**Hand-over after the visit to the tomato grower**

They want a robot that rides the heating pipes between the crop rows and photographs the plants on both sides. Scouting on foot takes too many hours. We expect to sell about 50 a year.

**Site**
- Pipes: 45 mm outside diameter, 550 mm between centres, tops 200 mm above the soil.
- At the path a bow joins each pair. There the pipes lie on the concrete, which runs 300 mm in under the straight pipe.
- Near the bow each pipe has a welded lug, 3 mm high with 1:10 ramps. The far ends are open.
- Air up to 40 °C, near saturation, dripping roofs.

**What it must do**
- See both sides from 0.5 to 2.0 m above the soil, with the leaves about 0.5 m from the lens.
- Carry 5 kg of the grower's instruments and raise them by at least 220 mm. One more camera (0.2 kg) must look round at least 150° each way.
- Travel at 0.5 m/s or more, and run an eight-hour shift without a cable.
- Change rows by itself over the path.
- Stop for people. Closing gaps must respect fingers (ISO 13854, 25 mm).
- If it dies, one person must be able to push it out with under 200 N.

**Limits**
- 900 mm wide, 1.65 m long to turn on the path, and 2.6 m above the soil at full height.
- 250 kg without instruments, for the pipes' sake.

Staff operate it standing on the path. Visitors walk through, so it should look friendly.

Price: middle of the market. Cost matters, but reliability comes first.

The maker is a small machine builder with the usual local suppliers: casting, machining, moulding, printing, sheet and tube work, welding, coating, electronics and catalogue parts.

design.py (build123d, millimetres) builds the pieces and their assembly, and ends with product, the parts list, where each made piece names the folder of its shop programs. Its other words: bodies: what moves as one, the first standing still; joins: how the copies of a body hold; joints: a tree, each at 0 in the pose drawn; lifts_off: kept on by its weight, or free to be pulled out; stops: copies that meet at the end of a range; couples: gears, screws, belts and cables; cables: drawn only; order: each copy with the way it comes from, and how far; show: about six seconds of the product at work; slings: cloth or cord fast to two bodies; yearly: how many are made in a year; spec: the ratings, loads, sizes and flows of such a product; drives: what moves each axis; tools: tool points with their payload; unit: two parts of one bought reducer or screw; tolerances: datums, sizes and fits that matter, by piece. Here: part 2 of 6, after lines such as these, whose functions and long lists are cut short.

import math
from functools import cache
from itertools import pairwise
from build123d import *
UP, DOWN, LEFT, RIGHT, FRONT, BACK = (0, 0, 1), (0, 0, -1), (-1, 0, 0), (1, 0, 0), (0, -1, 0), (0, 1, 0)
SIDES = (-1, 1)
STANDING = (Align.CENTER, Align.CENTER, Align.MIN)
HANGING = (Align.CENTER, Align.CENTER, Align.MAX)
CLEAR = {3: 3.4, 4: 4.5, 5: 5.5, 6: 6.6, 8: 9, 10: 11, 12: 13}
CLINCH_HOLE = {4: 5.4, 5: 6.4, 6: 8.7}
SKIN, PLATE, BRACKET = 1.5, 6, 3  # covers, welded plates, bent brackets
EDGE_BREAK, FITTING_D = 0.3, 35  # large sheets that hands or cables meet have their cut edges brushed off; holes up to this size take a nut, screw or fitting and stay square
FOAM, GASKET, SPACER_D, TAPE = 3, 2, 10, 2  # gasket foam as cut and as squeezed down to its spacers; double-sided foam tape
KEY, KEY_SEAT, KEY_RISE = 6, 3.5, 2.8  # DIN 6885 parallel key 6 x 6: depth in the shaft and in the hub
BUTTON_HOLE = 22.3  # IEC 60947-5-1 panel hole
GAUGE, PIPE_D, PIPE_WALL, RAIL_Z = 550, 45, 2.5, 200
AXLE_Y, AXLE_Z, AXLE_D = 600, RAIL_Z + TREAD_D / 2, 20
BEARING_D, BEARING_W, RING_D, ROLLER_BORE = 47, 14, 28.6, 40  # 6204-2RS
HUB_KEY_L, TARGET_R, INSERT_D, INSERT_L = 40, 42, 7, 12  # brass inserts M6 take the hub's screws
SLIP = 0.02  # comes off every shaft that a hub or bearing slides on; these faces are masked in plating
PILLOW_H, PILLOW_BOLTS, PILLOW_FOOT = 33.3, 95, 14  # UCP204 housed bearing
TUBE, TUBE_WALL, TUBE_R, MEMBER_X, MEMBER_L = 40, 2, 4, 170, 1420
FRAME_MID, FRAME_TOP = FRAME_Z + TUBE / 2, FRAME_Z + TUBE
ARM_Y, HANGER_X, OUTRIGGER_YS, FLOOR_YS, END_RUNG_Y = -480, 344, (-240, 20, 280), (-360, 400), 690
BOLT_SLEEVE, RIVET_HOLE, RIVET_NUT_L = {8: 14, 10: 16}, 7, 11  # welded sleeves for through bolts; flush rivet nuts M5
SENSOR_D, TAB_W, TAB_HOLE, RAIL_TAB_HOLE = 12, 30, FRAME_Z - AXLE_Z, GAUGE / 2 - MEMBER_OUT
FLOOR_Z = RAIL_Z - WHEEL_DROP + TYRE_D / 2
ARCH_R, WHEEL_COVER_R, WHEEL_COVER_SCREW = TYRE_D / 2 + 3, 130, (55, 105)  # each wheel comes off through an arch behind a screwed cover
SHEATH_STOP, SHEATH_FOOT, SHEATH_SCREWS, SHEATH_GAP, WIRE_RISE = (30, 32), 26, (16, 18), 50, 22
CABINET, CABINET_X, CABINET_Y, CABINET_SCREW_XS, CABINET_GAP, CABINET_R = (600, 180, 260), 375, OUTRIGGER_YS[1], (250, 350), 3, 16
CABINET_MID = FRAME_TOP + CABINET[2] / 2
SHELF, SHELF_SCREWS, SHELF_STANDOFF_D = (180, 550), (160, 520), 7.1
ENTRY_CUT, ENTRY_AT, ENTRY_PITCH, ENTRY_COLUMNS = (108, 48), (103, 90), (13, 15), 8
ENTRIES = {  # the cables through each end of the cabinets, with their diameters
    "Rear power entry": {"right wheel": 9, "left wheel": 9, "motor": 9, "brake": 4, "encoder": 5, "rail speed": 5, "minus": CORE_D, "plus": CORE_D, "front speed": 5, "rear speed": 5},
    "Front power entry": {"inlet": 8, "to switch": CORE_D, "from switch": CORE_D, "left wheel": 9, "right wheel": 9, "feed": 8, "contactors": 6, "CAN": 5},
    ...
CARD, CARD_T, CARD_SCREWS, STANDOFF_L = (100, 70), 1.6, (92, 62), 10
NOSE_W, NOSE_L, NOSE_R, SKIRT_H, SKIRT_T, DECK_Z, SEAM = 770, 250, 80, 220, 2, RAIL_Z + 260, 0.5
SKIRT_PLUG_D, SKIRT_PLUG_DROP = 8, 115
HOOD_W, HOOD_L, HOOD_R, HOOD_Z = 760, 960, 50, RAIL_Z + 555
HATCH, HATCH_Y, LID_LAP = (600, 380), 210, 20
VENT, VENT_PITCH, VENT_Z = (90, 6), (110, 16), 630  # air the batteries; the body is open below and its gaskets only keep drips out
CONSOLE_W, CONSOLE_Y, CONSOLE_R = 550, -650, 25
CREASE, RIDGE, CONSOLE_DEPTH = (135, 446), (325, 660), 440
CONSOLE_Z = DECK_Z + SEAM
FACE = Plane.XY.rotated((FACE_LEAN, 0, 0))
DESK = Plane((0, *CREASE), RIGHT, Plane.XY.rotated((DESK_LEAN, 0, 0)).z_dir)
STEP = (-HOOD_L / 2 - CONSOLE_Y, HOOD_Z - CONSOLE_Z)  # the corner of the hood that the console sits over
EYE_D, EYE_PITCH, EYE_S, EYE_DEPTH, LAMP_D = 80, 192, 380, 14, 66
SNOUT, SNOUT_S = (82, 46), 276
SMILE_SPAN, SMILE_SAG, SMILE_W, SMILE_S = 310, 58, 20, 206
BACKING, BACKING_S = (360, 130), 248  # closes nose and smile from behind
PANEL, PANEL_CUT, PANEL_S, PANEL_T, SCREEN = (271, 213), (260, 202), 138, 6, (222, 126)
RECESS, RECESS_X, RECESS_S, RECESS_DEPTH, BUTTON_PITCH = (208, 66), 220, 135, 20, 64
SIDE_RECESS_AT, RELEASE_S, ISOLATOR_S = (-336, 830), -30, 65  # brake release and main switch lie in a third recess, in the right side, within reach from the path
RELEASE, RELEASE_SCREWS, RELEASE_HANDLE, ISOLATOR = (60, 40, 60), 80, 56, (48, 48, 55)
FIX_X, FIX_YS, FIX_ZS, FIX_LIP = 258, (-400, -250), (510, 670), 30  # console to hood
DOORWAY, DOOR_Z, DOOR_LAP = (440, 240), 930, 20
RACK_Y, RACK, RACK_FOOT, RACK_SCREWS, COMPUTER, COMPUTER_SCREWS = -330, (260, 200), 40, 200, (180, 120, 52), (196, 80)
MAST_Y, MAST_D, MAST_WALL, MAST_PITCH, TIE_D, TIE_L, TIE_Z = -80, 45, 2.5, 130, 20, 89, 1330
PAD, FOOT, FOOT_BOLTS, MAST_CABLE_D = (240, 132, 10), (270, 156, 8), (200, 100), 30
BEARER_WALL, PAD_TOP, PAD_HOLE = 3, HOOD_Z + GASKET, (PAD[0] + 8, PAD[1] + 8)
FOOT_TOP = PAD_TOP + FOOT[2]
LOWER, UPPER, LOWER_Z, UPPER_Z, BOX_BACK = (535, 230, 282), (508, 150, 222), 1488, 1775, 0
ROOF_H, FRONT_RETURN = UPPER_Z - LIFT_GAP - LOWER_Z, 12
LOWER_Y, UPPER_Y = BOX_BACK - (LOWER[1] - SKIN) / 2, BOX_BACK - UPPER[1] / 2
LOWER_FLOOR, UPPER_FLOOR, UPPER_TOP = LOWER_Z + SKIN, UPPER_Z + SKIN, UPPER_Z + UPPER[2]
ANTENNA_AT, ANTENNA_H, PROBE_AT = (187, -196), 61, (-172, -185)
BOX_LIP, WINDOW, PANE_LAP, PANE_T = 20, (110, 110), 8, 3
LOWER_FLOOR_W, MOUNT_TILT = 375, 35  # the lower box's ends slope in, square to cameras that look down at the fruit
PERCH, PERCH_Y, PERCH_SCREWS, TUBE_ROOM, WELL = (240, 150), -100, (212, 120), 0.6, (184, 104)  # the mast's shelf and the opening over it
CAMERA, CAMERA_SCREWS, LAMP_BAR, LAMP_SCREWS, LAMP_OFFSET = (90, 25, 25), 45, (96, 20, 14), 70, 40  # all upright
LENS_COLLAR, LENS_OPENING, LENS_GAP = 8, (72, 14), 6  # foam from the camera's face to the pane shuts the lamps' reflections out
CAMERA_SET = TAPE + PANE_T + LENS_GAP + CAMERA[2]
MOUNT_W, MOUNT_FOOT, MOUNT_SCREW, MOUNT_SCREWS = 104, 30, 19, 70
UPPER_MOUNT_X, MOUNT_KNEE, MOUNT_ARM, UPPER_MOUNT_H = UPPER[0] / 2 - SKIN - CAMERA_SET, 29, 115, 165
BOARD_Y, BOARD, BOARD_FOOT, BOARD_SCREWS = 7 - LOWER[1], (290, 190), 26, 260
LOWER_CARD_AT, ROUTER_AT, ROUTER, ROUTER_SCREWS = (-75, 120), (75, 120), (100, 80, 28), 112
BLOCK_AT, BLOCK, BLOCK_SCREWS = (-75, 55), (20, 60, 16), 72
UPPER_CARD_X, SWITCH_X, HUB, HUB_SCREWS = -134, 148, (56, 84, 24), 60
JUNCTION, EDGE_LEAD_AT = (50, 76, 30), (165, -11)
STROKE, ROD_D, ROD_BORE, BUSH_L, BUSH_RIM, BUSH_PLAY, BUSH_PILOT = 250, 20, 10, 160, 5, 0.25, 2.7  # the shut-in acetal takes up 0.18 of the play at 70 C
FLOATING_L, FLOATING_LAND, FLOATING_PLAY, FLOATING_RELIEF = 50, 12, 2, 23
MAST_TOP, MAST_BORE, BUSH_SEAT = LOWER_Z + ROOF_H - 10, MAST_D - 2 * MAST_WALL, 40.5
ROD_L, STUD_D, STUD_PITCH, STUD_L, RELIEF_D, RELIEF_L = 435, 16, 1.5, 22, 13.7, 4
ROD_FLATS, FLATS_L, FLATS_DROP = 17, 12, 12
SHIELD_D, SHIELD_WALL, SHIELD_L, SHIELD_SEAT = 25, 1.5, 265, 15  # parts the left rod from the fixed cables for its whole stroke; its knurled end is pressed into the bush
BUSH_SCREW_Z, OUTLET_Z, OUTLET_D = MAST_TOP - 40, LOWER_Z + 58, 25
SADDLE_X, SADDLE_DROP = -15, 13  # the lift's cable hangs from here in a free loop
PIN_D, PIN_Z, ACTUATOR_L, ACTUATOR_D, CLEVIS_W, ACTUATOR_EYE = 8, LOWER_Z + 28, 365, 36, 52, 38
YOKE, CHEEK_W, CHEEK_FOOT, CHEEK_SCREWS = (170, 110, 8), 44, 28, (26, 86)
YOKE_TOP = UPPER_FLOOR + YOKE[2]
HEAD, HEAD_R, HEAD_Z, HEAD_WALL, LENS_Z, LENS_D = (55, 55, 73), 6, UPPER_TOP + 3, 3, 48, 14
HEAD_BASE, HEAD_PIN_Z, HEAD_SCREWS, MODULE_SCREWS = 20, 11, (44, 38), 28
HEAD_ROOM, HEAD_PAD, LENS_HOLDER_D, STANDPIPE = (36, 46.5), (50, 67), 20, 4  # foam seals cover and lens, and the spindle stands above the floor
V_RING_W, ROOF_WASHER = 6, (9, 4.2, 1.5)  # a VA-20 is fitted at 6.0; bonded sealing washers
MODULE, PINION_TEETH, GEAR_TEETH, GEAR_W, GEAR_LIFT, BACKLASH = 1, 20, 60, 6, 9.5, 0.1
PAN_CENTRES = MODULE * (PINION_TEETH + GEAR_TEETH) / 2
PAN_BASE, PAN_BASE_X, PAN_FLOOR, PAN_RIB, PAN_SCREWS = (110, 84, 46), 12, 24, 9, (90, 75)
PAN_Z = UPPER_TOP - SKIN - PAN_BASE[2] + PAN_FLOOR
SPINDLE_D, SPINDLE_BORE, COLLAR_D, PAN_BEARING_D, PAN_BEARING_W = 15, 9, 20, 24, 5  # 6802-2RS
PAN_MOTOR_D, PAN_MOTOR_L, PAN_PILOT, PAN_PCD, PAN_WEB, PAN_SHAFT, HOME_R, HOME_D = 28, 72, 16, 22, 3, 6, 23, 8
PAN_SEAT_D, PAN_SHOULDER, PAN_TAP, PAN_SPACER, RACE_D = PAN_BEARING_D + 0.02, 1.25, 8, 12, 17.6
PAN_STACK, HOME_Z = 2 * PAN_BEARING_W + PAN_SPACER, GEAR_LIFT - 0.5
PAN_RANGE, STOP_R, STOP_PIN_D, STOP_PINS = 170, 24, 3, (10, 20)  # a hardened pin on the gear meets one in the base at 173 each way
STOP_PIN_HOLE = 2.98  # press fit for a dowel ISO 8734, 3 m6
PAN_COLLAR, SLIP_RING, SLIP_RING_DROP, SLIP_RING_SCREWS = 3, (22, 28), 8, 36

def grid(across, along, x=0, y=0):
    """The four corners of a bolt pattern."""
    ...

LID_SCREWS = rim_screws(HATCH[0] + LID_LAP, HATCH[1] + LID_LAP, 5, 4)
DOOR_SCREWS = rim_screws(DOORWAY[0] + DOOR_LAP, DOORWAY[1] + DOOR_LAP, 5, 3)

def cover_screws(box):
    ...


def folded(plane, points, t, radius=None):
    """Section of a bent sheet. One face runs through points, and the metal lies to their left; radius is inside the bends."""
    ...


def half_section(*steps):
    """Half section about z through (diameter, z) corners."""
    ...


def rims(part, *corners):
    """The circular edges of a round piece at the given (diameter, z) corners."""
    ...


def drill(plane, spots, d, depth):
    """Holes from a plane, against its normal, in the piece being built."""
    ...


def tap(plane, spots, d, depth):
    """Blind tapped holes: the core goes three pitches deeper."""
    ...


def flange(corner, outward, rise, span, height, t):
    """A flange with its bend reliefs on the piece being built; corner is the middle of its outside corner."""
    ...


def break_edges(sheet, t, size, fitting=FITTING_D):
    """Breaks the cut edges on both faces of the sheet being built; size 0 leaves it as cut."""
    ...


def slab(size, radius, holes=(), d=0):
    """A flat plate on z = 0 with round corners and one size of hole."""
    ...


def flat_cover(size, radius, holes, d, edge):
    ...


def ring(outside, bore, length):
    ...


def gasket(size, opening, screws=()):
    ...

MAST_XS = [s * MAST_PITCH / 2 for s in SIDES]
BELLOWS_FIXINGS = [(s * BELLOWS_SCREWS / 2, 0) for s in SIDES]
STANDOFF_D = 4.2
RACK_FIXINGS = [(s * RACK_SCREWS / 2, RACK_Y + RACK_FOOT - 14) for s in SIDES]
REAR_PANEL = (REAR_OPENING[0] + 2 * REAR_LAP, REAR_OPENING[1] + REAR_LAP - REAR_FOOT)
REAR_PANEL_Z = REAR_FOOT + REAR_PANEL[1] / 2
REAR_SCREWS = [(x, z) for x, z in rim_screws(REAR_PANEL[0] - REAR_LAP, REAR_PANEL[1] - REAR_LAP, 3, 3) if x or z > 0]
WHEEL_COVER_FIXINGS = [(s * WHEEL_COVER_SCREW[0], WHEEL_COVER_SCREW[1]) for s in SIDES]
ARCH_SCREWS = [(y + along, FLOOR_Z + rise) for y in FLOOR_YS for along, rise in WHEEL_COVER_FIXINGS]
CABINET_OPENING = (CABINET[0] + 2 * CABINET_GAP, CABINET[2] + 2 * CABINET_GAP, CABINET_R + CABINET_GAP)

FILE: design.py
def make_hood_side(edge=EDGE_BREAK):
    with BuildPart() as side:
        with BuildSketch() as outline:
            with Locations((0, -SKIN)):
                Rectangle(HOOD_L - 2 * SKIN, HOOD_Z - SKIN - DECK_Z + SKIRT_H, align=(Align.CENTER, Align.MAX))
            fillet(outline.vertices().group_by(Axis.Y)[-1], HOOD_R - SKIN)
            with Locations(*[(y, FRAME_MID - HOOD_Z) for y in OUTRIGGER_YS]):
                Circle(CLEAR[6] / 2 + 0.7, mode=Mode.SUBTRACT)
            with Locations((CABINET_Y, CABINET_MID - HOOD_Z)):
                RectangleRounded(*CABINET_OPENING, mode=Mode.SUBTRACT)
            with Locations(*[(y, FLOOR_Z - HOOD_Z) for y in FLOOR_YS]):
                Circle(ARCH_R, mode=Mode.SUBTRACT)
            fillet([v for v in outline.vertices() if v.Y < FRAME_TOP - HOOD_Z and v.X > OUTRIGGER_YS[-1] + TUBE], 3)
        extrude(amount=SKIN)
        drill(Plane((0, -HOOD_Z, SKIN)), ARCH_SCREWS, CLINCH_HOLE[5], SKIN)
        break_edges(side, SKIN, edge)
    return side.part


def make_wheel_cover(edge=EDGE_BREAK):
    """About the wheel's axis, with x toward the cabinet. It drops out from behind the skirt; screwed on, it ties the hood's side to the outrigger."""
    outrigger, hem = (OUTRIGGER_YS[0] - FLOOR_YS[0], FRAME_MID - FLOOR_Z), DECK_Z - SKIRT_H - FLOOR_Z
    with BuildPart() as cover:
        with BuildSketch() as outline:
            Circle(WHEEL_COVER_R)
            with Locations((0, hem)):
                Rectangle(outrigger[0] + 15, WHEEL_COVER_SCREW[1], align=(Align.MIN, Align.MIN))
                Rectangle(3 * WHEEL_COVER_R, WHEEL_COVER_R, align=(Align.CENTER, Align.MAX), mode=Mode.SUBTRACT)
            with Locations((CABINET_Y - FLOOR_YS[0], CABINET_MID - FLOOR_Z)):
                RectangleRounded(*CABINET_OPENING, mode=Mode.SUBTRACT)
            corners = outline.vertices()
            fillet([*corners.group_by(Axis.Y)[0], corners.group_by(Axis.X)[-1].sort_by(Axis.Y)[-1], corners.sort_by(Axis.Y)[-1]], 4)
        extrude(amount=SKIN)
        drill(Plane.XY.offset(SKIN), WHEEL_COVER_FIXINGS, CLEAR[6], SKIN)
        drill(Plane.XY.offset(SKIN), [outrigger], CLEAR[6] + 1.4, SKIN)
        break_edges(cover, SKIN, edge)
    return cover.part


def make_rear_panel(edge=EDGE_BREAK):
    """With this and the rear nose off, chain, guard and rail drive come out backward."""
    with BuildPart() as panel:
        add(slab((*REAR_PANEL, SKIN), 8, REAR_SCREWS, CLEAR[6]))
        with BuildSketch():
            with Locations((0, VENT_Z - REAR_PANEL_Z)), GridLocations(*VENT_PITCH, 3, 5):
                SlotOverall(*VENT)
        extrude(amount=SKIN, mode=Mode.SUBTRACT)
        break_edges(panel, SKIN, edge)
    return panel.part


LID = (HATCH[0] + 2 * LID_LAP, HATCH[1] + 2 * LID_LAP)


def make_battery_lid(edge=EDGE_BREAK):
    return flat_cover((*LID, SKIN), 12, LID_SCREWS, CLEAR[6], edge)


def make_lid_gasket():
    return gasket((LID[0] - 4, LID[1] - 4), HATCH, LID_SCREWS)


# ---------------------------------------------------------------- console: origin at the foot of the face

CONSOLE_LINE = [(CONSOLE_DEPTH, STEP[1]), (CONSOLE_DEPTH, RIDGE[1]), RIDGE, CREASE, (0, 0)]
CONSOLE_REAR = Plane((0, CONSOLE_DEPTH, DOOR_Z - CONSOLE_Z), LEFT, BACK)
CONSOLE_SIDE = Plane((CONSOLE_W / 2, SIDE_RECESS_AT[0] - CONSOLE_Y, SIDE_RECESS_AT[1] - CONSOLE_Z), BACK, RIGHT)
EYES = [(s * EYE_PITCH / 2, EYE_S) for s in SIDES]
RECESSES = [(s * RECESS_X, RECESS_S) for s in SIDES]
SMILE_ARC = [(-SMILE_SPAN / 2, SMILE_SAG), (0, 0), (SMILE_SPAN / 2, SMILE_SAG)]


def nose_and_smile():
    with BuildSketch() as openings:
        with Locations((0, SNOUT_S)):
            RectangleRounded(*SNOUT, 3)
        with Locations((0, SMILE_S)):
            SlotArc(Edge.make_three_point_arc(*SMILE_ARC), SMILE_W)
    return openings.sketch


def make_console_shell(edge=EDGE_BREAK):
    with BuildPart() as shell:
        extrude(folded(Plane.YZ, CONSOLE_LINE, SKIN, CONSOLE_R - SKIN), amount=CONSOLE_W / 2, both=True)
        with BuildSketch(FACE):
            with Locations(*EYES):
                Circle(EYE_D / 2)
            add(nose_and_smile())
        extrude(amount=-SKIN, mode=Mode.SUBTRACT)
        with BuildSketch(DESK):
            with Locations((0, PANEL_S)):
                Rectangle(*PANEL_CUT)
            with Locations(*RECESSES):
                SlotOverall(*RECESS, rotation=90)
        extrude(amount=-SKIN, mode=Mode.SUBTRACT)
        with BuildSketch(CONSOLE_REAR):
            RectangleRounded(*DOORWAY, 8)
        extrude(amount=-SKIN, mode=Mode.SUBTRACT)
        drill(CONSOLE_REAR, DOOR_SCREWS, CLINCH_HOLE[4], SKIN)
        break_edges(shell, SKIN, edge)
    return shell.part


def make_left_console_side(edge=EDGE_BREAK):
    """Fits inside the shell, steps over the hood and has two flanges that the hood's screws go into."""
    x, (wall, top) = -CONSOLE_W / 2, STEP
    with BuildPart() as side:
        with BuildSketch(Plane.YZ.offset(x)) as outline:
            Polygon(*CONSOLE_LINE, (wall, 0), STEP, align=None)
            for corner, radius in zip((*CONSOLE_LINE[1:4], STEP), (CONSOLE_R, CONSOLE_R, CONSOLE_R, HOOD_R)):
                fillet(outline.vertices().sort_by_distance(corner)[0], radius)
            longer = [(CONSOLE_DEPTH, top - 5), *CONSOLE_LINE[1:4], Vector(*CREASE).normalized() * -5]
            add(folded(Plane.XY, [tuple(p)[:2] for p in longer], SKIN, CONSOLE_R - SKIN), mode=Mode.SUBTRACT)
        extrude(amount=SKIN, dir=RIGHT)
        flange((x, sum(FIX_YS) / 2 - CONSOLE_Y, top), DOWN, RIGHT, FIX_YS[1] - FIX_YS[0] + 30, FIX_LIP, SKIN)
        flange((x, wall, sum(FIX_ZS) / 2 - CONSOLE_Z), BACK, RIGHT, FIX_ZS[1] - FIX_ZS[0] + 30, FIX_LIP, SKIN)
        drill(Plane.XY.offset(top + SKIN), [(-FIX_X, y - CONSOLE_Y) for y in FIX_YS], CLINCH_HOLE[6], SKIN)
        drill(Plane.XZ.offset(SKIN - wall), [(-FIX_X, z - CONSOLE_Z) for z in FIX_ZS], CLINCH_HOLE[6], SKIN)
        break_edges(side, SKIN, edge)
    return side.part


def make_right_console_side(edge=EDGE_BREAK):
    with BuildPart() as side:
        add(mirror(make_left_console_side(edge=0), Plane.YZ, mode=Mode.PRIVATE))
        with BuildSketch(CONSOLE_SIDE):
            SlotOverall(*RECESS)
        extrude(amount=-SKIN, mode=Mode.SUBTRACT)
        break_edges(side, SKIN, edge)
    return side.part


RECESS_OUTSIDE = (RECESS[0] + 2 * SKIN, RECESS[1] + 2 * SKIN)
BUTTON_SPOTS = [(0, k * BUTTON_PITCH) for k in (1, 0, -1)]
RELEASE_FIXINGS = [(s * RELEASE_SCREWS / 2, 0) for s in SIDES]


def make_recess_wall():
    with BuildPart() as wall:
        with BuildSketch():
            SlotOverall(*RECESS_OUTSIDE, rotation=90)
            SlotOverall(*RECESS, rotation=90, mode=Mode.SUBTRACT)
            Rectangle(RECESS[1], 0.4, align=(Align.MIN, Align.CENTER), mode=Mode.SUBTRACT)  # seam
        extrude(amount=RECESS_DEPTH)
    return wall.part


def make_recess_floor():
    with BuildPart() as floor:
        with BuildSketch():
            SlotOverall(*RECESS_OUTSIDE, rotation=90)
            with Locations(*BUTTON_SPOTS):
                Circle(BUTTON_HOLE / 2, mode=Mode.SUBTRACT)
        extrude(amount=SKIN)
    return floor.part


def make_side_recess_floor():
    with BuildPart() as floor:
        with BuildSketch():
            SlotOverall(*RECESS_OUTSIDE)
            with Locations((RELEASE_S, 0)):
                RectangleRounded(RELEASE[0] + 1, RELEASE[1] + 1, 4, mode=Mode.SUBTRACT)
        extrude(amount=SKIN)
        drill(Plane((RELEASE_S, 0, SKIN)), RELEASE_FIXINGS, CLINCH_HOLE[5], SKIN)
        drill(Plane.XY.offset(SKIN), [(ISOLATOR_S, 0)], BUTTON_HOLE, SKIN)
    return floor.part


def make_eye_ring():
    return ring(EYE_D + 2 * SKIN, EYE_D, EYE_DEPTH)


def make_eye_floor():
    return ring(EYE_D + 2 * SKIN, BUTTON_HOLE, SKIN)


def make_face_tape():
    with BuildPart() as tape:
        with BuildSketch():
            with Locations((0, BACKING_S)):
                RectangleRounded(*BACKING, 10)
            add(nose_and_smile(), mode=Mode.SUBTRACT)
        extrude(amount=TAPE)
    return tape.part


def make_face_plate():
    return slab((*BACKING, SKIN), 10)


DOOR = (DOORWAY[0] + 2 * DOOR_LAP, DOORWAY[1] + 2 * DOOR_LAP)


def make_console_door(edge=EDGE_BREAK):
    """Without vents: the console's walls give off the 50 W of computer and panel at about 10 K."""
    return flat_cover((*DOOR, SKIN), 10, DOOR_SCREWS, CLEAR[5], edge)


def make_door_gasket():
    return gasket((DOOR[0] - 4, DOOR[1] - 4), DOORWAY, DOOR_SCREWS)


def angle_plate(size, foot):
    """An upright with its foot toward +y; origin under the middle of the heel."""
    with BuildPart() as plate:
        extrude(folded(Plane.YZ, [(0, size[1]), (0, 0), (foot, 0)], BRACKET), amount=size[0] / 2, both=True)
    return plate.part


UPRIGHT = Plane((0, BRACKET, 0), LEFT, BACK)
COMPUTER_Z = RACK[1] - COMPUTER[1] / 2 - 10


def make_computer_plate():
    with BuildPart() as plate:
        add(angle_plate(RACK, RACK_FOOT))
        drill(Plane.XY.offset(BRACKET), [(x, y - RACK_Y) for x, y in RACK_FIXINGS], CLINCH_HOLE[5], BRACKET)
        drill(UPRIGHT, grid(*COMPUTER_SCREWS, 0, COMPUTER_Z), CLINCH_HOLE[4], BRACKET)
    return plate.part


SHEATH_FIXINGS = [(s * SHEATH_SCREWS[0] / 2, SHEATH_SCREWS[1]) for s in SIDES]


def make_sheath_stop():
    """Stands on a motor with its foot toward the brake's lever, and holds the cable's adjuster."""
    with BuildPart() as stop:
        add(angle_plate(SHEATH_STOP, SHEATH_FOOT))
        drill(Plane.XY.offset(BRACKET), SHEATH_FIXINGS, CLEAR[4], BRACKET)
        drill(UPRIGHT, [(0, WIRE_RISE)], CLEAR[6], BRACKET)
    return stop.part


# ---------------------------------------------------------------- mast and lift

def make_mast_foot():
    with BuildPart() as foot:
        add(slab(FOOT, 12, grid(*FOOT_BOLTS), CLEAR[10]))
        drill(Plane.XY.offset(FOOT[2]), [(x, 0) for x in MAST_XS], MAST_CABLE_D, FOOT[2])
    return foot.part


def make_mast_gasket():
    return gasket((FOOT[0] - 4, FOOT[1] - 2), PAD_HOLE)


def make_mast_tube():
    """Precision tube EN 10305-3, bored for its bush; the nearest weld is 80 below the seat."""
    top = MAST_TOP - FOOT_TOP
    with BuildPart() as tube:
        revolve(half_section((MAST_BORE, 0), (MAST_D, 0), (MAST_D, top), (BUSH_SEAT, top), (BUSH_SEAT, top - BUSH_L - 1), (MAST_BORE, top - BUSH_L - 3)), Axis.Z)
        skin = Plane((0, MAST_D / 2, -FOOT_TOP), LEFT, BACK)
        drill(skin, [(0, OUTLET_Z)], OUTLET_D, MAST_D / 2)
        drill(skin, [(0, BUSH_SCREW_Z)], 4, MAST_D / 2)
    return tube.part


def make_mast_tie():
    with BuildPart() as tie:
        with BuildSketch(Plane.YZ):
            Circle(TIE_D / 2)
            Circle(TIE_D / 2 - TUBE_WALL, mode=Mode.SUBTRACT)
        extrude(amount=TIE_L / 2, both=True)
        drill(Plane.XY.offset(TIE_D / 2), [(x, 0) for x in MAST_XS], MAST_D, TIE_D)  # coped to the mast tubes
    return tie.part


def make_mast_shelf():
    """The holes are wide enough for raw tube; their front edges lie against the tubes for welding."""
    with BuildPart() as shelf:
        add(slab((*PERCH, PLATE), 10, grid(*PERCH_SCREWS), CLEAR[6]))
        drill(Plane.XY.offset(PLATE), [(x, MAST_Y - PERCH_Y + TUBE_ROOM / 2) for x in MAST_XS], MAST_D + TUBE_ROOM, PLATE)
    return shelf.part


def make_lift_lug():
    with BuildPart() as lug:
        with BuildSketch() as outline:
            with Locations((0, LOWER_Z - PIN_Z)):
                Rectangle(30, PIN_Z - LOWER_Z + 13, align=(Align.CENTER, Align.MIN))
            fillet(outline.vertices().group_by(Axis.Y)[-1], 12)
            Circle(PIN_D / 2 + 0.2, mode=Mode.SUBTRACT)
        extrude(amount=PLATE)
    return lug.part


def mast_bush(length, land, foot_bore):
    """Hangs in the mast tube by its rim, which stands on z = 0; the rod bears on the land, and the bore is wider below it."""
    seat, bore, step = BUSH_SEAT - 0.1, ROD_D + BUSH_PLAY, BUSH_RIM - land
    with BuildPart() as bush:
        revolve(half_section((bore, step), (foot_bore, step), (foot_bore, -length), (seat, -length), (seat, 0), (MAST_D, 0), (MAST_D, BUSH_RIM), (bore, BUSH_RIM)), Axis.Z)
        chamfer(rims(bush, (seat, -length), (foot_bore, -length), (MAST_D, BUSH_RIM)), 1)
        drill(Plane((0, seat / 2, BUSH_SCREW_Z - MAST_TOP), z_dir=BACK), [(0, 0)], BUSH_PILOT, 7.5)
    return bush.part


def make_guide_bush():
    with BuildPart() as bush:
        add(mast_bush(BUSH_L, BUSH_RIM + BUSH_L - SHIELD_SEAT, SHIELD_D - 0.1))
        chamfer(rims(bush, (ROD_D + BUSH_PLAY, BUSH_RIM)), 1)
    return bush.part


def make_floating_bush():
    """Its short land is a slot toward the other rod, so the two need not be parallel."""
    with BuildPart() as bush:
        add(mast_bush(FLOATING_L, FLOATING_LAND, FLOATING_RELIEF))
        with BuildSketch(Plane.XY.offset(BUSH_RIM)):
            SlotCenterToCenter(FLOATING_PLAY, ROD_D + BUSH_PLAY)
        extrude(amount=-FLOATING_LAND, mode=Mode.SUBTRACT)
    return bush.part


def make_rod_sleeve():
    return ring(SHIELD_D, SHIELD_D - 2 * SHIELD_WALL, SHIELD_L)


def make_guide_rod():
    """Ground tube that hangs from its shoulder at z = 0; the stud is threaded M16 x 1.5, and a spanner holds the flats."""
    with BuildPart() as rod:
        revolve(half_section((ROD_BORE, -ROD_L), (ROD_D, -ROD_L), (ROD_D, 0), (RELIEF_D, 0), (RELIEF_D, RELIEF_L), (STUD_D, RELIEF_L), (STUD_D, STUD_L), (ROD_BORE, STUD_L)), Axis.Z)
        chamfer(rims(rod, (ROD_D, -ROD_L)), 1.5)
        chamfer(rims(rod, (STUD_D, STUD_L), (ROD_BORE, STUD_L), (ROD_BORE, -ROD_L)), 1)
        with Locations(*[(s * (ROD_FLATS + ROD_D) / 2, 0, -FLATS_DROP) for s in SIDES]):
            Box(ROD_D, ROD_D, FLATS_L, mode=Mode.SUBTRACT)
    return rod.part


def make_lift_yoke():
    with BuildPart() as yoke:
        add(slab(YOKE, 8, [(x, 0) for x in MAST_XS], STUD_D + 0.5))
        drill(Plane.XY.offset(YOKE[2]), [(0, 0)], ACTUATOR_D + 4, YOKE[2])
        drill(Plane.XY.offset(YOKE[2]), BELLOWS_FIXINGS, 9, YOKE[2])  # room for the heads
        drill(Plane.XY.offset(YOKE[2]), grid(*CHEEK_SCREWS), 5, YOKE[2])
    return yoke.part


CHEEK_Y = CLEVIS_W / 2 - BRACKET


def make_lift_cheek():
    pin = PIN_Z + ACTUATOR_L - YOKE_TOP
    with BuildPart() as cheek:
        add(angle_plate((CHEEK_W, pin + 13), CHEEK_FOOT))
        drill(UPRIGHT, [(0, pin)], PIN_D + 0.2, BRACKET)
        drill(Plane.XY.offset(BRACKET), [(s * CHEEK_SCREWS[0] / 2, CHEEK_SCREWS[1] / 2 - CHEEK_Y) for s in SIDES], CLEAR[5], BRACKET)
    return cheek.part


# ---------------------------------------------------------------- sensor boxes and cabinets: origin under the floor, in the middle of the back

FLOOR = Plane.XY.offset(SKIN)
TILTED = Vector(math.sin(math.radians(MOUNT_TILT)), 0, math.cos(math.radians(MOUNT_TILT)))
SLOPE_FOOT, SLOPE_L = Vector(LOWER_FLOOR_W / 2, 0, SKIN), ((LOWER[0] - LOWER_FLOOR_W) / 2 - SKIN) / TILTED.X
SLOPE = Plane(SLOPE_FOOT + TILTED * SLOPE_L / 2, BACK, Vector(BACK).cross(TILTED))  # the inside of a sloping end, looking out
END_LINE = [(LOWER[0] / 2 - SKIN, ROOF_H), (LOWER[0] / 2 - SKIN, SKIN + TILTED.Z * SLOPE_L), (LOWER_FLOOR_W / 2, SKIN)]
LOWER_CAMERA = SLOPE.origin - SLOPE.z_dir * CAMERA_SET
MOUNT_REACH = (LOWER_CAMERA.Z - SKIN - MOUNT_KNEE) / TILTED.Z
LOWER_MOUNT_X = LOWER_CAMERA.X - TILTED.X * MOUNT_REACH
LOWER_SCREWS = [(k * half, z) for half, z, ks in ((227, ROOF_H - 12, (-1, 0, 1)), (255, ROOF_H / 2, SIDES), (170, 12, (-1, 0, 1))) for k in ks]
LOWER_MOUNT_SCREWS = grid(2 * (LOWER_MOUNT_X - MOUNT_SCREW), MOUNT_SCREWS, 0, LOWER_Y)
UPPER_MOUNT_SCREWS = grid(2 * (UPPER_MOUNT_X - MOUNT_SCREW), MOUNT_SCREWS, 0, UPPER_Y)
BOARD_FIXINGS = [(s * BOARD_SCREWS / 2, BOARD_Y + BOARD_FOOT - 8) for s in SIDES]
PERCH_FIXINGS = grid(*PERCH_SCREWS, 0, PERCH_Y)
PAN_FIXINGS = grid(*PAN_SCREWS, PAN_BASE_X, MAST_Y)
HUB_FIXINGS = [(SWITCH_X, MAST_Y + s * HUB_SCREWS / 2) for s in SIDES]  # camera switch on the floor, junction box under the roof


def box_shell(box):
    """Floor, front and roof in one piece, with a lip on each long edge of the back."""
    width, depth, height = box
    with BuildPart() as shell:
        line = [(0, height - BOX_LIP), (0, height), (-depth, height), (-depth, 0), (0, 0), (0, BOX_LIP)]
        extrude(folded(Plane.YZ, line, SKIN), amount=width / 2, both=True)
        drill(Plane((0, 0, height / 2), LEFT, BACK), cover_screws(box), CLINCH_HOLE[4], SKIN)
    return shell.part


def make_lower_shell(edge=EDGE_BREAK):
    """Floor and front; the front stands up before the roof and out beside the sloping ends."""
    width, depth, height = LOWER
    with BuildPart() as shell:
        extrude(folded(Plane.YZ, [(FRONT_RETURN - depth, height), (-depth, height), (-depth, 0), (0, 0)], SKIN), amount=width / 2, both=True)
        with BuildSketch():
            with Locations((0, PERCH_Y)):
                RectangleRounded(*WELL, 8)
            with Locations(*[(s * (LOWER_FLOOR_W + width) / 2, -depth / 2) for s in SIDES]):
                Rectangle(width, depth)
        extrude(amount=2 * SKIN + SEAM, mode=Mode.SUBTRACT)
        drill(FLOOR, PERCH_FIXINGS, CLINCH_HOLE[6], SKIN)
        drill(FLOOR, LOWER_MOUNT_SCREWS + BOARD_FIXINGS, CLEAR[4], SKIN)
        drill(FLOOR, [PROBE_AT], SENSOR_D + 0.4, SKIN)
        break_edges(shell, SKIN, edge)
    return shell.part


def lower_back(inset, radius, plane=Plane.XY):
    """The six-sided back of the lower box, drawn in from its ends, floor and roof."""
    with BuildSketch(plane) as back:
        Polygon(*END_LINE[::-1], *[(-x, z) for x, z in END_LINE], align=None)
        if inset:
            offset(amount=-inset, kind=Kind.INTERSECTION)
        fillet(back.vertices() if inset else back.vertices().group_by(Axis.Y)[1], radius)
    return back.sketch


def make_lower_roof():
    """Fits between the ends, and folds down into the frame that the cover closes on."""
    roof, back = Plane.XY.offset(ROOF_H), Plane(Vector(), LEFT, BACK)
    with BuildPart() as piece:
        extrude(folded(Plane.YZ, [(0, SKIN), (0, ROOF_H), (SKIN - LOWER[1], ROOF_H)], SKIN), amount=LOWER[0] / 2 - SKIN, both=True)
        extrude(lower_back(0, SKIN, back), amount=LOWER[1], dir=FRONT, mode=Mode.INTERSECT)
        extrude(lower_back(BOX_LIP, 6, back), amount=SKIN, dir=FRONT, mode=Mode.SUBTRACT)
        drill(back, LOWER_SCREWS, CLINCH_HOLE[4], SKIN)
        drill(roof, [ANTENNA_AT], SENSOR_D + 0.4, SKIN)
        drill(roof, [(x, MAST_Y) for x in MAST_XS], ROD_D + 6, SKIN)
        drill(roof, [(0, MAST_Y)], ACTUATOR_D + 6, SKIN)  # the bellows breathes through this gap
        drill(roof, [(x, MAST_Y) for x, _ in BELLOWS_FIXINGS], CLEAR[4], SKIN)
    return piece.part


def make_upper_shell(edge=EDGE_BREAK):
    roof = Plane.XY.offset(UPPER[2])
    with BuildPart() as shell:
        add(box_shell(UPPER))
        drill(FLOOR, [(x, MAST_Y) for x in MAST_XS], STUD_D + 0.5, SKIN)
        drill(FLOOR, [(0, MAST_Y)], ACTUATOR_D + 4, SKIN)
        drill(FLOOR, [(x, MAST_Y) for x, _ in BELLOWS_FIXINGS], CLEAR[4], SKIN)
        drill(FLOOR, UPPER_MOUNT_SCREWS, CLEAR[4], SKIN)
        drill(FLOOR, grid(*CARD_SCREWS[::-1], UPPER_CARD_X, MAST_Y), STANDOFF_D, SKIN)
        drill(FLOOR, HUB_FIXINGS, CLEAR[4], SKIN)
        drill(FLOOR, [EDGE_LEAD_AT], 4, SKIN)
        drill(roof, [(0, MAST_Y)], COLLAR_D + 2, SKIN)
        drill(roof, PAN_FIXINGS + HUB_FIXINGS, CLEAR[4], SKIN)
        break_edges(shell, SKIN, edge)
    return shell.part


CABINET_FIXINGS = [(y - CABINET_Y, x - CABINET_X) for x in CABINET_SCREW_XS for y in OUTRIGGER_YS]

def make_cabinet_shell():
    with BuildPart() as shell:
        add(box_shell(CABINET))
        drill(FLOOR, CABINET_FIXINGS, CLEAR[5], SKIN)
        drill(Plane.XZ.offset(CABINET[1]), grid(*SHELF_SCREWS[::-1], 0, CABINET[2] / 2), SHELF_STANDOFF_D, SKIN)
    return shell.part


def box_end(box, opening, centre, radius):
    """Origin in the middle of its back edge, outside; x runs to the front, z into the box."""
    _, depth, height = box
    with BuildPart() as end:
        with BuildSketch() as outline:
            with Locations((SKIN, 0)):
                Rectangle(depth - 2 * SKIN, height - 2 * SKIN, align=(Align.MIN, Align.CENTER))
            fillet(outline.vertices(), SKIN)
            with Locations(centre):
                RectangleRounded(*opening, radius, mode=Mode.SUBTRACT)
        extrude(amount=SKIN)
        flange((0, 0, 0), LEFT, UP, height - 2 * BOX_LIP - 1, BOX_LIP, SKIN)
    return end.part


def make_lower_end(edge=EDGE_BREAK):
    """The right-hand one, about the middle of the floor."""
    with BuildPart() as end:
        extrude(folded(Plane.XZ, END_LINE, SKIN), amount=(LOWER[1] - SKIN) / 2, both=True)
        with BuildSketch(SLOPE):
            RectangleRounded(*WINDOW, 8)
        extrude(amount=SKIN, mode=Mode.SUBTRACT)
        break_edges(end, SKIN, edge)
    return end.part


def make_upper_end(edge=EDGE_BREAK):
    with BuildPart() as end:
        add(box_end(UPPER, WINDOW, (UPPER[1] / 2, 0), 8))
        break_edges(end, SKIN, edge)
    return end.part


def make_cabinet_end():
    """Its cable entry lies above the switchgear at one end and, turned over, below it at the other."""
    return box_end(CABINET, ENTRY_CUT, ENTRY_AT, 4)


def box_cover(box, radius, edge):
    return flat_cover((box[0], box[2], BRACKET), radius, cover_screws(box), CLEAR[5], edge)


def box_gasket(box):
    return gasket((box[0] - 6, box[2] - 6), (box[0] - 2 * BOX_LIP, box[2] - 2 * BOX_LIP), cover_screws(box))


def make_lower_cover(edge=EDGE_BREAK):
    with BuildPart() as cover:
        extrude(lower_back(0.5, 4), amount=BRACKET, dir=UP)
        drill(Plane.XY.offset(BRACKET), LOWER_SCREWS, CLEAR[5], BRACKET)
        break_edges(cover, BRACKET, edge)
    return cover.part


def make_cabinet_cover(edge=EDGE_BREAK):
    return box_cover(CABINET, CABINET_R, edge)


def make_upper_cover(edge=EDGE_BREAK):
    return box_cover(UPPER, 4, edge)


def make_lower_gasket():
    with BuildPart() as foam:
        extrude(lower_back(3, 6), amount=FOAM, dir=UP)
        extrude(lower_back(BOX_LIP, 6), amount=FOAM, dir=UP, mode=Mode.SUBTRACT)
        drill(Plane.XY.offset(FOAM), LOWER_SCREWS, SPACER_D, FOAM)
    return foam.part


def make_cabinet_gasket():
    return box_gasket(CABINET)


def make_upper_gasket():
    return box_gasket(UPPER)


PANE = (WINDOW[0] + 2 * PANE_LAP, WINDOW[1] + 2 * PANE_LAP)


def make_window():
    return slab((*PANE, PANE_T), 10)


def make_window_tape():
    with BuildPart() as tape:
        with BuildSketch():
            RectangleRounded(*PANE, 10)
            RectangleRounded(*WINDOW, 8, mode=Mode.SUBTRACT)
        extrude(amount=TAPE)
    return tape.part


def make_lens_collar():
    with BuildPart() as collar:
        with BuildSketch():
            RectangleRounded(*CAMERA[:2], CAMERA[1] / 2 - 1)
            RectangleRounded(*LENS_OPENING, 4, mode=Mode.SUBTRACT)
        extrude(amount=LENS_COLLAR)
    return collar.part


LOWER_AIM = Plane(Vector(0, 0, MOUNT_KNEE) + TILTED * MOUNT_REACH, TILTED, SLOPE.z_dir)
UPPER_AIM = Plane((0, 0, UPPER[2] / 2 - SKIN), UP, RIGHT)
CAMERA_FIXINGS = [(s * CAMERA_SCREWS / 2, 0) for s in SIDES]
MOUNT_FIXINGS = [(-MOUNT_SCREW, s * MOUNT_SCREWS / 2) for s in SIDES]
LAMP_FIXINGS = grid(LAMP_SCREWS, 2 * LAMP_OFFSET)


def camera_mount(line, aim):
    """Looks toward +x, with its foot behind it; the camera sits on aim, between two lamps."""
    with BuildPart() as mount:
        extrude(folded(Plane.XZ, [(-MOUNT_FOOT, 0), (0, 0), *line], BRACKET), amount=MOUNT_W / 2, both=True)
        drill(Plane.XY.offset(BRACKET), MOUNT_FIXINGS, CLINCH_HOLE[4], BRACKET)
        drill(aim, CAMERA_FIXINGS + LAMP_FIXINGS, CLEAR[3], BRACKET)
        drill(aim, [(0, k * LAMP_OFFSET) for k in (-1, 0, 1)], 14, BRACKET)  # plugs
    return mount.part


def make_lower_camera_mount():
    return camera_mount([(0, MOUNT_KNEE), (TILTED.X * MOUNT_ARM, MOUNT_KNEE + TILTED.Z * MOUNT_ARM)], LOWER_AIM)


def make_upper_camera_mount():
    return camera_mount([(0, UPPER_MOUNT_H)], UPPER_AIM)


ROUTER_FIXINGS = [(s * screws / 2 - x, z) for (x, z), screws in ((ROUTER_AT, ROUTER_SCREWS), (BLOCK_AT, BLOCK_SCREWS)) for s in SIDES]


def make_router_plate():
    with BuildPart() as plate:
        add(angle_plate(BOARD, BOARD_FOOT))
        drill(Plane.XY.offset(BRACKET), [(x, y - BOARD_Y) for x, y in BOARD_FIXINGS], CLINCH_HOLE[4], BRACKET)
        drill(UPRIGHT, grid(*CARD_SCREWS, -LOWER_CARD_AT[0], LOWER_CARD_AT[1]), STANDOFF_D, BRACKET)
        drill(UPRIGHT, ROUTER_FIXINGS, CLINCH_HOLE[4], BRACKET)
    return plate.part


# ---------------------------------------------------------------- pan head: origins on the pan axis, at the floor of the base

RIB_H = PAN_BASE[2] - PAN_FLOOR
PAN_MOTOR_FIXINGS = [(PAN_CENTRES, s * PAN_PCD / 2) for s in SIDES]
GEAR_TOP = GEAR_LIFT + GEAR_W
HEAD_LIFT = HEAD_Z - PAN_Z
CLIP_Z = -PAN_STACK - PAN_COLLAR  # the circlip stands clear under the base, where pliers reach it
STOP_Z = GEAR_TOP + STOP_PIN_D
SPINDLE_FOOT, COLLAR_TOP, SPINDLE_TOP = CLIP_Z - 4, UPPER_TOP + V_RING_W - PAN_Z, HEAD_LIFT + HEAD_BASE + STANDPIPE
CLIP_GROOVE, CLIP_T = 14.3, 1.1  # DIN 471, shaft 15
GEAR_HUB_D, PINION_HUB_D, GEAR_SCREW_Z, PINION_FOOT = 26, 16, 5, 2
SLIP_RING_FIXINGS = [(0, s * SLIP_RING_SCREWS / 2) for s in SIDES]


def make_pan_base():
    with BuildPart() as base:
        with Locations((PAN_BASE_X, 0, -PAN_FLOOR)):
            Box(*PAN_BASE, align=STANDING)
        with Locations((PAN_BASE_X, 0, 0)):
            Box(PAN_BASE[0], PAN_BASE[1] - 2 * PAN_RIB, RIB_H, align=STANDING, mode=Mode.SUBTRACT)
        drill(Plane.XY, [(0, 0)], PAN_SEAT_D, PAN_STACK)
        chamfer(rims(base, (PAN_SEAT_D, 0)), 0.5)
        drill(Plane.XY, [(0, 0)], PAN_BEARING_D - 2 * PAN_SHOULDER, PAN_FLOOR)
        drill(Plane.XY, [(PAN_CENTRES, 0)], PAN_PILOT, PAN_FLOOR)
        drill(Plane.XY, PAN_MOTOR_FIXINGS, CLEAR[3], PAN_FLOOR)
        drill(Plane.XY.offset(-PAN_WEB), [(PAN_CENTRES, 0)], PAN_MOTOR_D + 2, PAN_FLOOR)
        drill(Plane.XY, [(-HOME_R, 0)], HOME_D, PAN_FLOOR)
        tap(Plane.XY.offset(RIB_H), grid(*PAN_SCREWS, PAN_BASE_X), 4, PAN_TAP)
        tap(Plane((0, 0, -PAN_FLOOR), RIGHT, DOWN), SLIP_RING_FIXINGS, 3, PAN_TAP)
        drill(Plane((0, PAN_BASE[1] / 2, STOP_Z), z_dir=BACK), [(0, 0)], STOP_PIN_HOLE, PAN_RIB)
    return base.part


def make_pan_spindle():
    seat, clip = SPINDLE_D - SLIP, CLIP_Z
    with BuildPart() as spindle:
        revolve(half_section((SPINDLE_BORE, SPINDLE_FOOT), (seat, SPINDLE_FOOT), (seat, clip - CLIP_T), (CLIP_GROOVE, clip - CLIP_T), (CLIP_GROOVE, clip), (seat, clip),
                             (seat, GEAR_TOP), (COLLAR_D, GEAR_TOP), (COLLAR_D, COLLAR_TOP), (seat, COLLAR_TOP), (seat, SPINDLE_TOP), (SPINDLE_BORE, SPINDLE_TOP)), Axis.Z)
        chamfer(rims(spindle, (seat, SPINDLE_FOOT), (seat, SPINDLE_TOP), (COLLAR_D, COLLAR_TOP)), 0.5)
        drill(Plane((0, seat / 2, HEAD_LIFT + HEAD_PIN_Z), z_dir=BACK), [(0, 0)], 3, seat / 2)
    return spindle.part


def make_pan_spacer():
    return ring(RACE_D, SPINDLE_D + 0.1, PAN_SPACER)


def make_pan_collar():
    return ring(RACE_D, SPINDLE_D + 0.1, PAN_COLLAR)


def spur_teeth(teeth):
    """Outline of a 20 degree involute wheel with a tooth on +x."""
    pitch = MODULE * teeth / 2
    base, root, tip = pitch * math.cos(math.radians(20)), pitch - 1.25 * MODULE, pitch + MODULE
    involute = lambda r: math.tan(math.acos(min(base / r, 1))) - math.acos(min(base / r, 1))
    half = lambda r: (math.pi * MODULE / 2 - BACKLASH) / 2 / pitch + involute(pitch) - involute(r)
    spot = lambda r, k, side: Vector(r, 0).rotate(Axis.Z, 360 * k / teeth + side * math.degrees(half(r)))
    start = max(base, root)
    with BuildSketch() as outline:
        with BuildLine():
            for k in range(teeth):
                for side in SIDES:
                    ThreePointArc(*(spot(r, k, side) for r in (start, pitch, tip)))
                    if start > root:
                        Line(spot(root, k, side), spot(start, k, side))
                Line(spot(tip, k, -1), spot(tip, k, 1))
                Line(spot(root, k, 1), spot(root, k + 1, -1))
        make_face()
    return outline.sketch


def spur_wheel(teeth, bore, hub_d, foot, screw):
    with BuildPart() as wheel:
        with BuildSketch(Plane.XY.offset(GEAR_LIFT)):
            add(spur_teeth(teeth))
        extrude(amount=GEAR_W)
        with Locations((0, 0, foot)):
            Cylinder(hub_d / 2, GEAR_LIFT - foot, align=STANDING)
        drill(Plane.XY.offset(GEAR_TOP), [(0, 0)], bore, GEAR_TOP)
        chamfer(rims(wheel, (bore, GEAR_TOP)), 0.3)
        drill(Plane((hub_d / 2, 0, GEAR_SCREW_Z), z_dir=RIGHT), [(0, 0)], screw, hub_d / 2)
    return wheel.part


def make_pan_gear():
    with BuildPart() as gear:
        add(spur_wheel(GEAR_TEETH, SPINDLE_D, GEAR_HUB_D, 1, 4))
        add(ring(RACE_D, SPINDLE_D, 1))  # bears on the inner ring only
        drill(Plane.XY.offset(GEAR_TOP), [(-HOME_R, 0)], HOME_D, GEAR_W)  # the home sensor finds this hole
        drill(Plane.XY.offset(GEAR_TOP), [(0, -STOP_R)], STOP_PIN_HOLE, GEAR_W)
    return gear.part


def make_pan_pinion():
    return spur_wheel(PINION_TEETH, PAN_SHAFT, PINION_HUB_D, PINION_FOOT, 3)


HEAD_BACK = HEAD[1] / 2 - HEAD_WALL
HEAD_FIXINGS = grid(*HEAD_SCREWS, 0, LENS_Z - 3)
HEAD_PAD_Z = HEAD[2] - HEAD_WALL - 0.5 - HEAD_PAD[1] / 2
MODULE_Y = -HEAD[1] / 2 + 17


def head_block():
    with BuildPart() as block:
        with BuildSketch():
            RectangleRounded(HEAD[0], HEAD[1], HEAD_R)
        extrude(amount=HEAD[2])
        fillet(block.edges().group_by(Axis.Z)[-1], 2)
    return block.part


def make_camera_head():
    """Origin under it, on the pan axis; the lens looks toward -y."""
    back = Plane((0, HEAD_BACK, 0), LEFT, BACK)
    with BuildPart() as head:
        add(head_block())
        with Locations((0, HEAD_BACK, 0)):  # the roof overhangs the cover
            Box(HEAD[0], HEAD_WALL, HEAD[2] - HEAD_WALL, align=(Align.CENTER, Align.MIN, Align.MIN), mode=Mode.SUBTRACT)
        with BuildSketch(back):  # the cover seats on the rim round this bed for its gasket
            with Locations((0, HEAD[2] - HEAD_WALL)):
                RectangleRounded(HEAD_PAD[0] + 0.6, HEAD_PAD[1] + 1, 1, align=(Align.CENTER, Align.MAX))
        extrude(amount=-GASKET, mode=Mode.SUBTRACT)
        with BuildSketch(back):
            with Locations((0, HEAD_BASE)):
                RectangleRounded(*HEAD_ROOM, 3, align=(Align.CENTER, Align.MIN))
        extrude(amount=HEAD_WALL - HEAD_BACK - HEAD[1] / 2, mode=Mode.SUBTRACT)
        with BuildSketch(Plane((0, MODULE_Y, 0), LEFT, BACK)):
            with Locations(*grid(MODULE_SCREWS, MODULE_SCREWS, 0, LENS_Z)):
                Circle(3)
                Circle(0.9, mode=Mode.SUBTRACT)
        extrude(amount=HEAD_WALL - HEAD[1] / 2 - MODULE_Y)
        drill(Plane.XZ.offset(HEAD[1] / 2), [(0, LENS_Z)], LENS_D + 0.3, HEAD_WALL)
        drill(Plane.XY.offset(HEAD_BASE), [(0, 0)], SPINDLE_D + 0.1, HEAD_BASE)
        drill(Plane.XY.offset(COLLAR_TOP - HEAD_LIFT), [(0, 0)], COLLAR_D + 12, HEAD_BASE)  # room for the seal
        drill(back, [(0, HEAD_PIN_Z)], CLEAR[3], HEAD_BACK)
        drill(back, [(0, HEAD_PIN_Z)], 6.5, HEAD_BACK - 14)
        drill(back, HEAD_FIXINGS, 2.4, 12)
    return head.part


def make_head_cover():
    with BuildPart() as cover:
        add(head_block())
        split(bisect_by=Plane((0, HEAD_BACK, 0), LEFT, BACK), keep=Keep.TOP)
        split(bisect_by=Plane.XY.offset(HEAD[2] - HEAD_WALL - 0.3), keep=Keep.BOTTOM)
        drill(Plane((0, HEAD[1] / 2, 0), LEFT, BACK), HEAD_FIXINGS, 3.2, HEAD_WALL)
    return cover.part


def make_head_gasket():
    """Lines the whole cover, and hugs its screws."""
    return slab((*HEAD_PAD, FOAM), 2, [(x, z - HEAD_PAD_Z) for x, z in HEAD_FIXINGS], 2.9)


def make_lens_gasket():
    return ring(LENS_HOLDER_D, LENS_D, FOAM)


# ---------------------------------------------------------------- standard parts

SCREWS = {  # name: standard, diameter, length
    "Axle screw with thread lock": ("ISO7380", 8, 16), "Target screw": ("ISO7380", 5, 10), "Hub screw": ("ISO4762", 6, 20),  # set with thread lock
    "Sprocket set screw with thread lock": ("ISO4026", 6, 10), "Insert set screw with thread lock": ("ISO4026", 6, 5), "Bearing bolt": ("ISO4017", 10, 70),
    "Reducer screw with thread lock": ("ISO4762", 8, 16), "Motor plate bolt": ("ISO4017", 8, 60), "Guard screw with thread lock": ("ISO7380", 5, 12),
    "Gearbox screw with thread lock": ("ISO4762", 6, 20), "Reader screw": ("ISO7380", 5, 16), "Standoff screw": ("ISO7380", 5, 10), "Slip ring screw with thread lock": ("ISO7380", 3, 16),
    "Tray screw with thread lock": ("ISO7380", 5, 16), "Strap screw with thread lock": ("ISO7380", 5, 16), "Plate screw with thread lock": ("ISO7380", 5, 16),
    "Switchgear screw": ("ISO7380", 4, 8), "Card screw": ("ISO7380", 3, 8), "Cover screw with thread lock": ("ISO7380", 6, 12),
    "Console screw with thread lock": ("ISO7380", 6, 12), "Lid screw": ("ISO7380", 5, 10), "Rack screw": ("ISO7380", 5, 8),
    "Door screw": ("ISO7380", 4, 10), "Mast screw with thread lock": ("ISO4762", 10, 20), "Shelf screw with thread lock": ("ISO4762", 6, 16),
    "Bush screw": ("TAPPING", 3.5, 9.5), "Cheek screw with thread lock": ("ISO7380", 5, 10), "Box screw with thread lock": ("ISO7380", 4, 8),
    "Camera screw": ("ISO7380", 3, 8), "Pan motor screw with thread lock": ("ISO7380", 3, 8), "Gear set screw with thread lock": ("ISO4026", 4, 5),
    "Pinion set screw with thread lock": ("ISO4026", 3, 4), "Head screw": ("ISO4762", 3, 10), "Module screw": ("TAPPING", 2.2, 6.5),
    "Head cover screw": ("TAPPING", 2.9, 13), "Guard tray screw": ("TAPPING", 2.9, 9.5), "Router screw with thread lock": ("ISO7380", 4, 8), "Jack screw": ("ISO7380", 4, 20),
    "Pole screw": ("ISO4017", 6, 10), "Sheath stop screw with thread lock": ("ISO7380", 4, 8), "Bellows screw with thread lock": ("ISO7380", 4, 6), "Roof screw with thread lock": ("ISO7380", 4, 10)}
ACROSS_FLATS = {6: 10, 8: 13, 10: 16, 12: 18, 16: 24, 18: 24, 22: 28, 32: 38}
SOCKET = {3: 2, 4: 2.5, 5: 3, 6: 4, 8: 5, 10: 8}
HEADS = {"ISO4762": {3: (5.5, 3), 6: (10, 6), 8: (13, 8), 10: (16, 10)}, "ISO4017": {6: (10, 4), 8: (13, 5.3), 10: (16, 6.4)},
         "ISO7380": {3: (5.7, 1.65), 4: (7.6, 2.2), 5: (9.5, 2.75), 6: (10.5, 3.3), 8: (14, 4.4)}, "TAPPING": {2.2: (4.2, 1.8), 2.9: (5.5, 2.4), 3.5: (6.6, 2.9)}}
LOCK_NUT_H, THIN_NUT_H, WASHER = {8: 9.2, 10: 11.4}, {6: 3, 8: 4, 12: 6, 16: 8, 18: 4, 22: 5, 32: 6}, {8: (16, 8.4, 1.6), 10: (20, 10.5, 2)}


def hexagon(across_flats, z=0):
    with BuildSketch(Plane.XY.offset(z)) as outline:
        RegularPolygon(across_flats / 2, 6, major_radius=False)
    return outline.sketch


@cache
def screw(name):
    standard, d, length = SCREWS[name]
    across, height = HEADS.get(standard, {}).get(d, (d, 0))
    with BuildPart() as piece:
        Cylinder(d / 2, length, align=HANGING)
        if standard == "ISO4017":
            extrude(hexagon(across), amount=height)
        elif standard == "ISO4762":
            Cylinder(across / 2, height, align=STANDING)
        elif height:
            revolve(half_section((0, 0), (across, 0), (across, height / 5), (0.8 * across, 0.7 * height), (0.55 * across, height), (0, height)), Axis.Z)
        if standard != "ISO4017":
            extrude(hexagon(SOCKET.get(d, 1.2) * (1 if height else 0.75), height), amount=-0.4 * d, mode=Mode.SUBTRACT)
    return piece.part


@cache
def nut(d, height):
    with BuildPart() as piece:
        extrude(hexagon(ACROSS_FLATS[d]), amount=height)
        Hole(d / 2)
    return piece.part


def lock_nut(d):
    return nut(d, LOCK_NUT_H[d])


def thin_nut(d):
    return nut(d, THIN_NUT_H[d])


@cache
def turned(*steps):
    with BuildPart() as piece:
        revolve(half_section(*steps), Axis.Z)
    return piece.part


def clinch_nut(d):
    body, height = {4: (7.9, 2), 5: (8.7, 2), 6: (11, 4)}[d]
    return turned((d, -0.9), (CLINCH_HOLE[d], -0.9), (CLINCH_HOLE[d], 0), (body, 0), (body, height), (d, height))


def rivet_nut():
    """Flush with the tube's face at z = 0; setting it bulges the shank behind the wall."""
    return turned((5, -RIVET_NUT_L), (RIVET_HOLE, -RIVET_NUT_L), (RIVET_HOLE, 0), (5, 0))


def make_hub_insert():
    return turned((6, -INSERT_L), (INSERT_D, -INSERT_L), (INSERT_D, 0), (6, 0))


def tube_plug(wall):
    """Its head lies on the tube's end at z = 0."""
    inside = TUBE - 2 * wall
    with BuildPart() as plug:
        add(slab((TUBE, TUBE, 4), TUBE_R))
        chamfer(plug.edges().group_by(Axis.Z)[-1], 1.5)
        with BuildSketch():
            RectangleRounded(inside + 0.2, inside + 0.2, TUBE_R - wall)
            Rectangle(inside - 5, inside - 5, mode=Mode.SUBTRACT)
        extrude(amount=-12)
    return plug.part


def make_pipe_plug():
    inside = PIPE_D - 2 * PIPE_WALL + 0.2
    return turned((0, 0), (inside - 5, 0), (inside - 5, -12), (inside, -12), (inside, 0), (PIPE_D, 0), (PIPE_D, 2.5), (PIPE_D - 3, 4), (0, 4))


def grommet(hole):
    return turned((hole - 6, -SKIN - 2), (hole + 5, -SKIN - 2), (hole + 5, -SKIN), (hole, -SKIN), (hole, 0), (hole + 5, 0), (hole + 5, 2), (hole - 6, 2))


def make_skirt_plug():
    d = SKIRT_PLUG_D
    return turned((0, -SKIRT_T - 2), (d, -SKIRT_T - 2), (d + 1, -SKIRT_T), (d, -SKIRT_T), (d, 0), (d + 3, 0), (d + 2, 0.8), (0, 0.8))


def entry_ways(name):
    """Where each cable pierces an entry plate: in rows, from the cabinet's roof or floor inward."""
    return {label: (ENTRY_PITCH[0] * (k % ENTRY_COLUMNS - (ENTRY_COLUMNS - 1) / 2), ENTRY_PITCH[1] * (k // ENTRY_COLUMNS - 1)) for k, label in enumerate(ENTRIES[name])}


def cable_entry(name):
    """A membrane plate that snaps into the wall behind z = 0 and grips each cable."""
    (length, width), behind = ENTRY_CUT, SKIN + 2
    with BuildPart() as plate:
        add(slab((length + 12, width + 12, 6), 8))
        with Locations((0, 0, -behind)):
            add(slab((length, width, behind), 4))
            add(slab((length + 3, width + 3, 2), 5))
        for label, spot in entry_ways(name).items():
            drill(Plane.XY.offset(6), [spot], ENTRIES[name][label], 6 + behind)
    return plate.part


def mast_liner(bore):
    """A grommet or blind plug, as it lies in the wall of a mast tube that stands on the z axis."""
    with BuildPart() as liner:
        with Locations((0, 0, -OUTLET_D)):
            add(ring(MAST_D + 3, MAST_BORE - 2, 2 * OUTLET_D))
        with Locations(Plane((0, 0, 0), z_dir=BACK)):
            Cylinder(OUTLET_D / 2 + 2, MAST_D, align=STANDING, mode=Mode.INTERSECT)
        with BuildPart(mode=Mode.SUBTRACT):
            with Locations((0, 0, -OUTLET_D)):
                add(ring(MAST_D, MAST_BORE, 2 * OUTLET_D))
            drill(Plane((0, MAST_D, 0), z_dir=BACK), [(0, 0)], OUTLET_D, MAST_D)
        if bore:
            drill(Plane((0, MAST_D, 0), z_dir=BACK), [(0, 0)], bore, MAST_D)
    return liner.part


def make_cable_saddle():
    """Sticks under z = 0; the cable runs along x."""
    with BuildPart() as saddle:
        Box(12, 28, 2, align=HANGING)
        Box(8, 18, SADDLE_DROP + 9, align=HANGING)
        drill(Plane.YZ.offset(4), [(0, -SADDLE_DROP)], ENTRIES["Front control entry"]["lift"], 8)
    return saddle.part


@cache
def key(length):
    """Along x, standing on z = 0."""
    with BuildPart() as piece:
        with BuildSketch():
            SlotOverall(length, KEY)
        extrude(amount=KEY)
    return piece.part


def clip(outside, groove, thickness, mouth):
    with BuildPart() as piece:
        add(ring(outside, groove, thickness))
        Box(outside, mouth, 2 * thickness, align=(Align.MIN, Align.CENTER, Align.CENTER), mode=Mode.SUBTRACT)
    return piece.part


def make_circlip():
    """DIN 471, shaft 15, with its lugs."""
    with BuildPart() as circlip:
        add(clip(RACE_D + 0.6, CLIP_GROOVE, 1, 2))
        with BuildSketch():
            with GridLocations(0, 5.6, 1, 2), Locations((8.6, 0)):
                Circle(1.75)
        extrude(amount=1)
        drill(Plane.XY.offset(1), [(9, s * 2.9) for s in SIDES], 1.7, 1)
    return circlip.part


def dowel(length):
    d = STOP_PIN_D
    return turned((0, 0), (d - 0.6, 0), (d, 0.3), (d, length - 0.3), (d - 0.6, length), (0, length))


PIN_GRIP = CLEVIS_W + 1


def make_clevis_pin():
    return turned((0, 2.5), (11, 2.5), (11, 0), (PIN_D, 0), (PIN_D, -PIN_GRIP), (6, -PIN_GRIP), (6, -PIN_GRIP - 0.75),
                  (PIN_D, -PIN_GRIP - 0.75), (PIN_D, -PIN_GRIP - 2), (PIN_D - 1, -PIN_GRIP - 3), (0, -PIN_GRIP - 3))


# ---------------------------------------------------------------- bought drive units

def make_bearing_housing():
    """UCP204: axis along z, foot toward +x."""
    with BuildPart() as housing:
        with BuildSketch():
            Circle(32)
            Polygon((0, -32), (PILLOW_H, -36), (PILLOW_H, 36), (0, 32), align=None)
            Circle(RING_D / 2 + 0.1, mode=Mode.SUBTRACT)
        extrude(amount=11, both=True)
        with BuildSketch(Plane.YZ.offset(PILLOW_H)):
            RectangleRounded(127, 38, 8)
            with GridLocations(PILLOW_BOLTS, 0, 2, 1):
                Circle(6, mode=Mode.SUBTRACT)
        extrude(amount=-PILLOW_FOOT)
    return housing.part


INSERT_SCREW_Z = 14.6


def make_bearing_insert():
    with BuildPart() as insert:
        with Locations((0, 0, -12.7)):
            add(ring(RING_D, AXLE_D, 31))
        drill(Plane((-RING_D / 2, 0, INSERT_SCREW_Z), z_dir=LEFT), [(0, 0)], 6, RING_D / 2)
    return insert.part
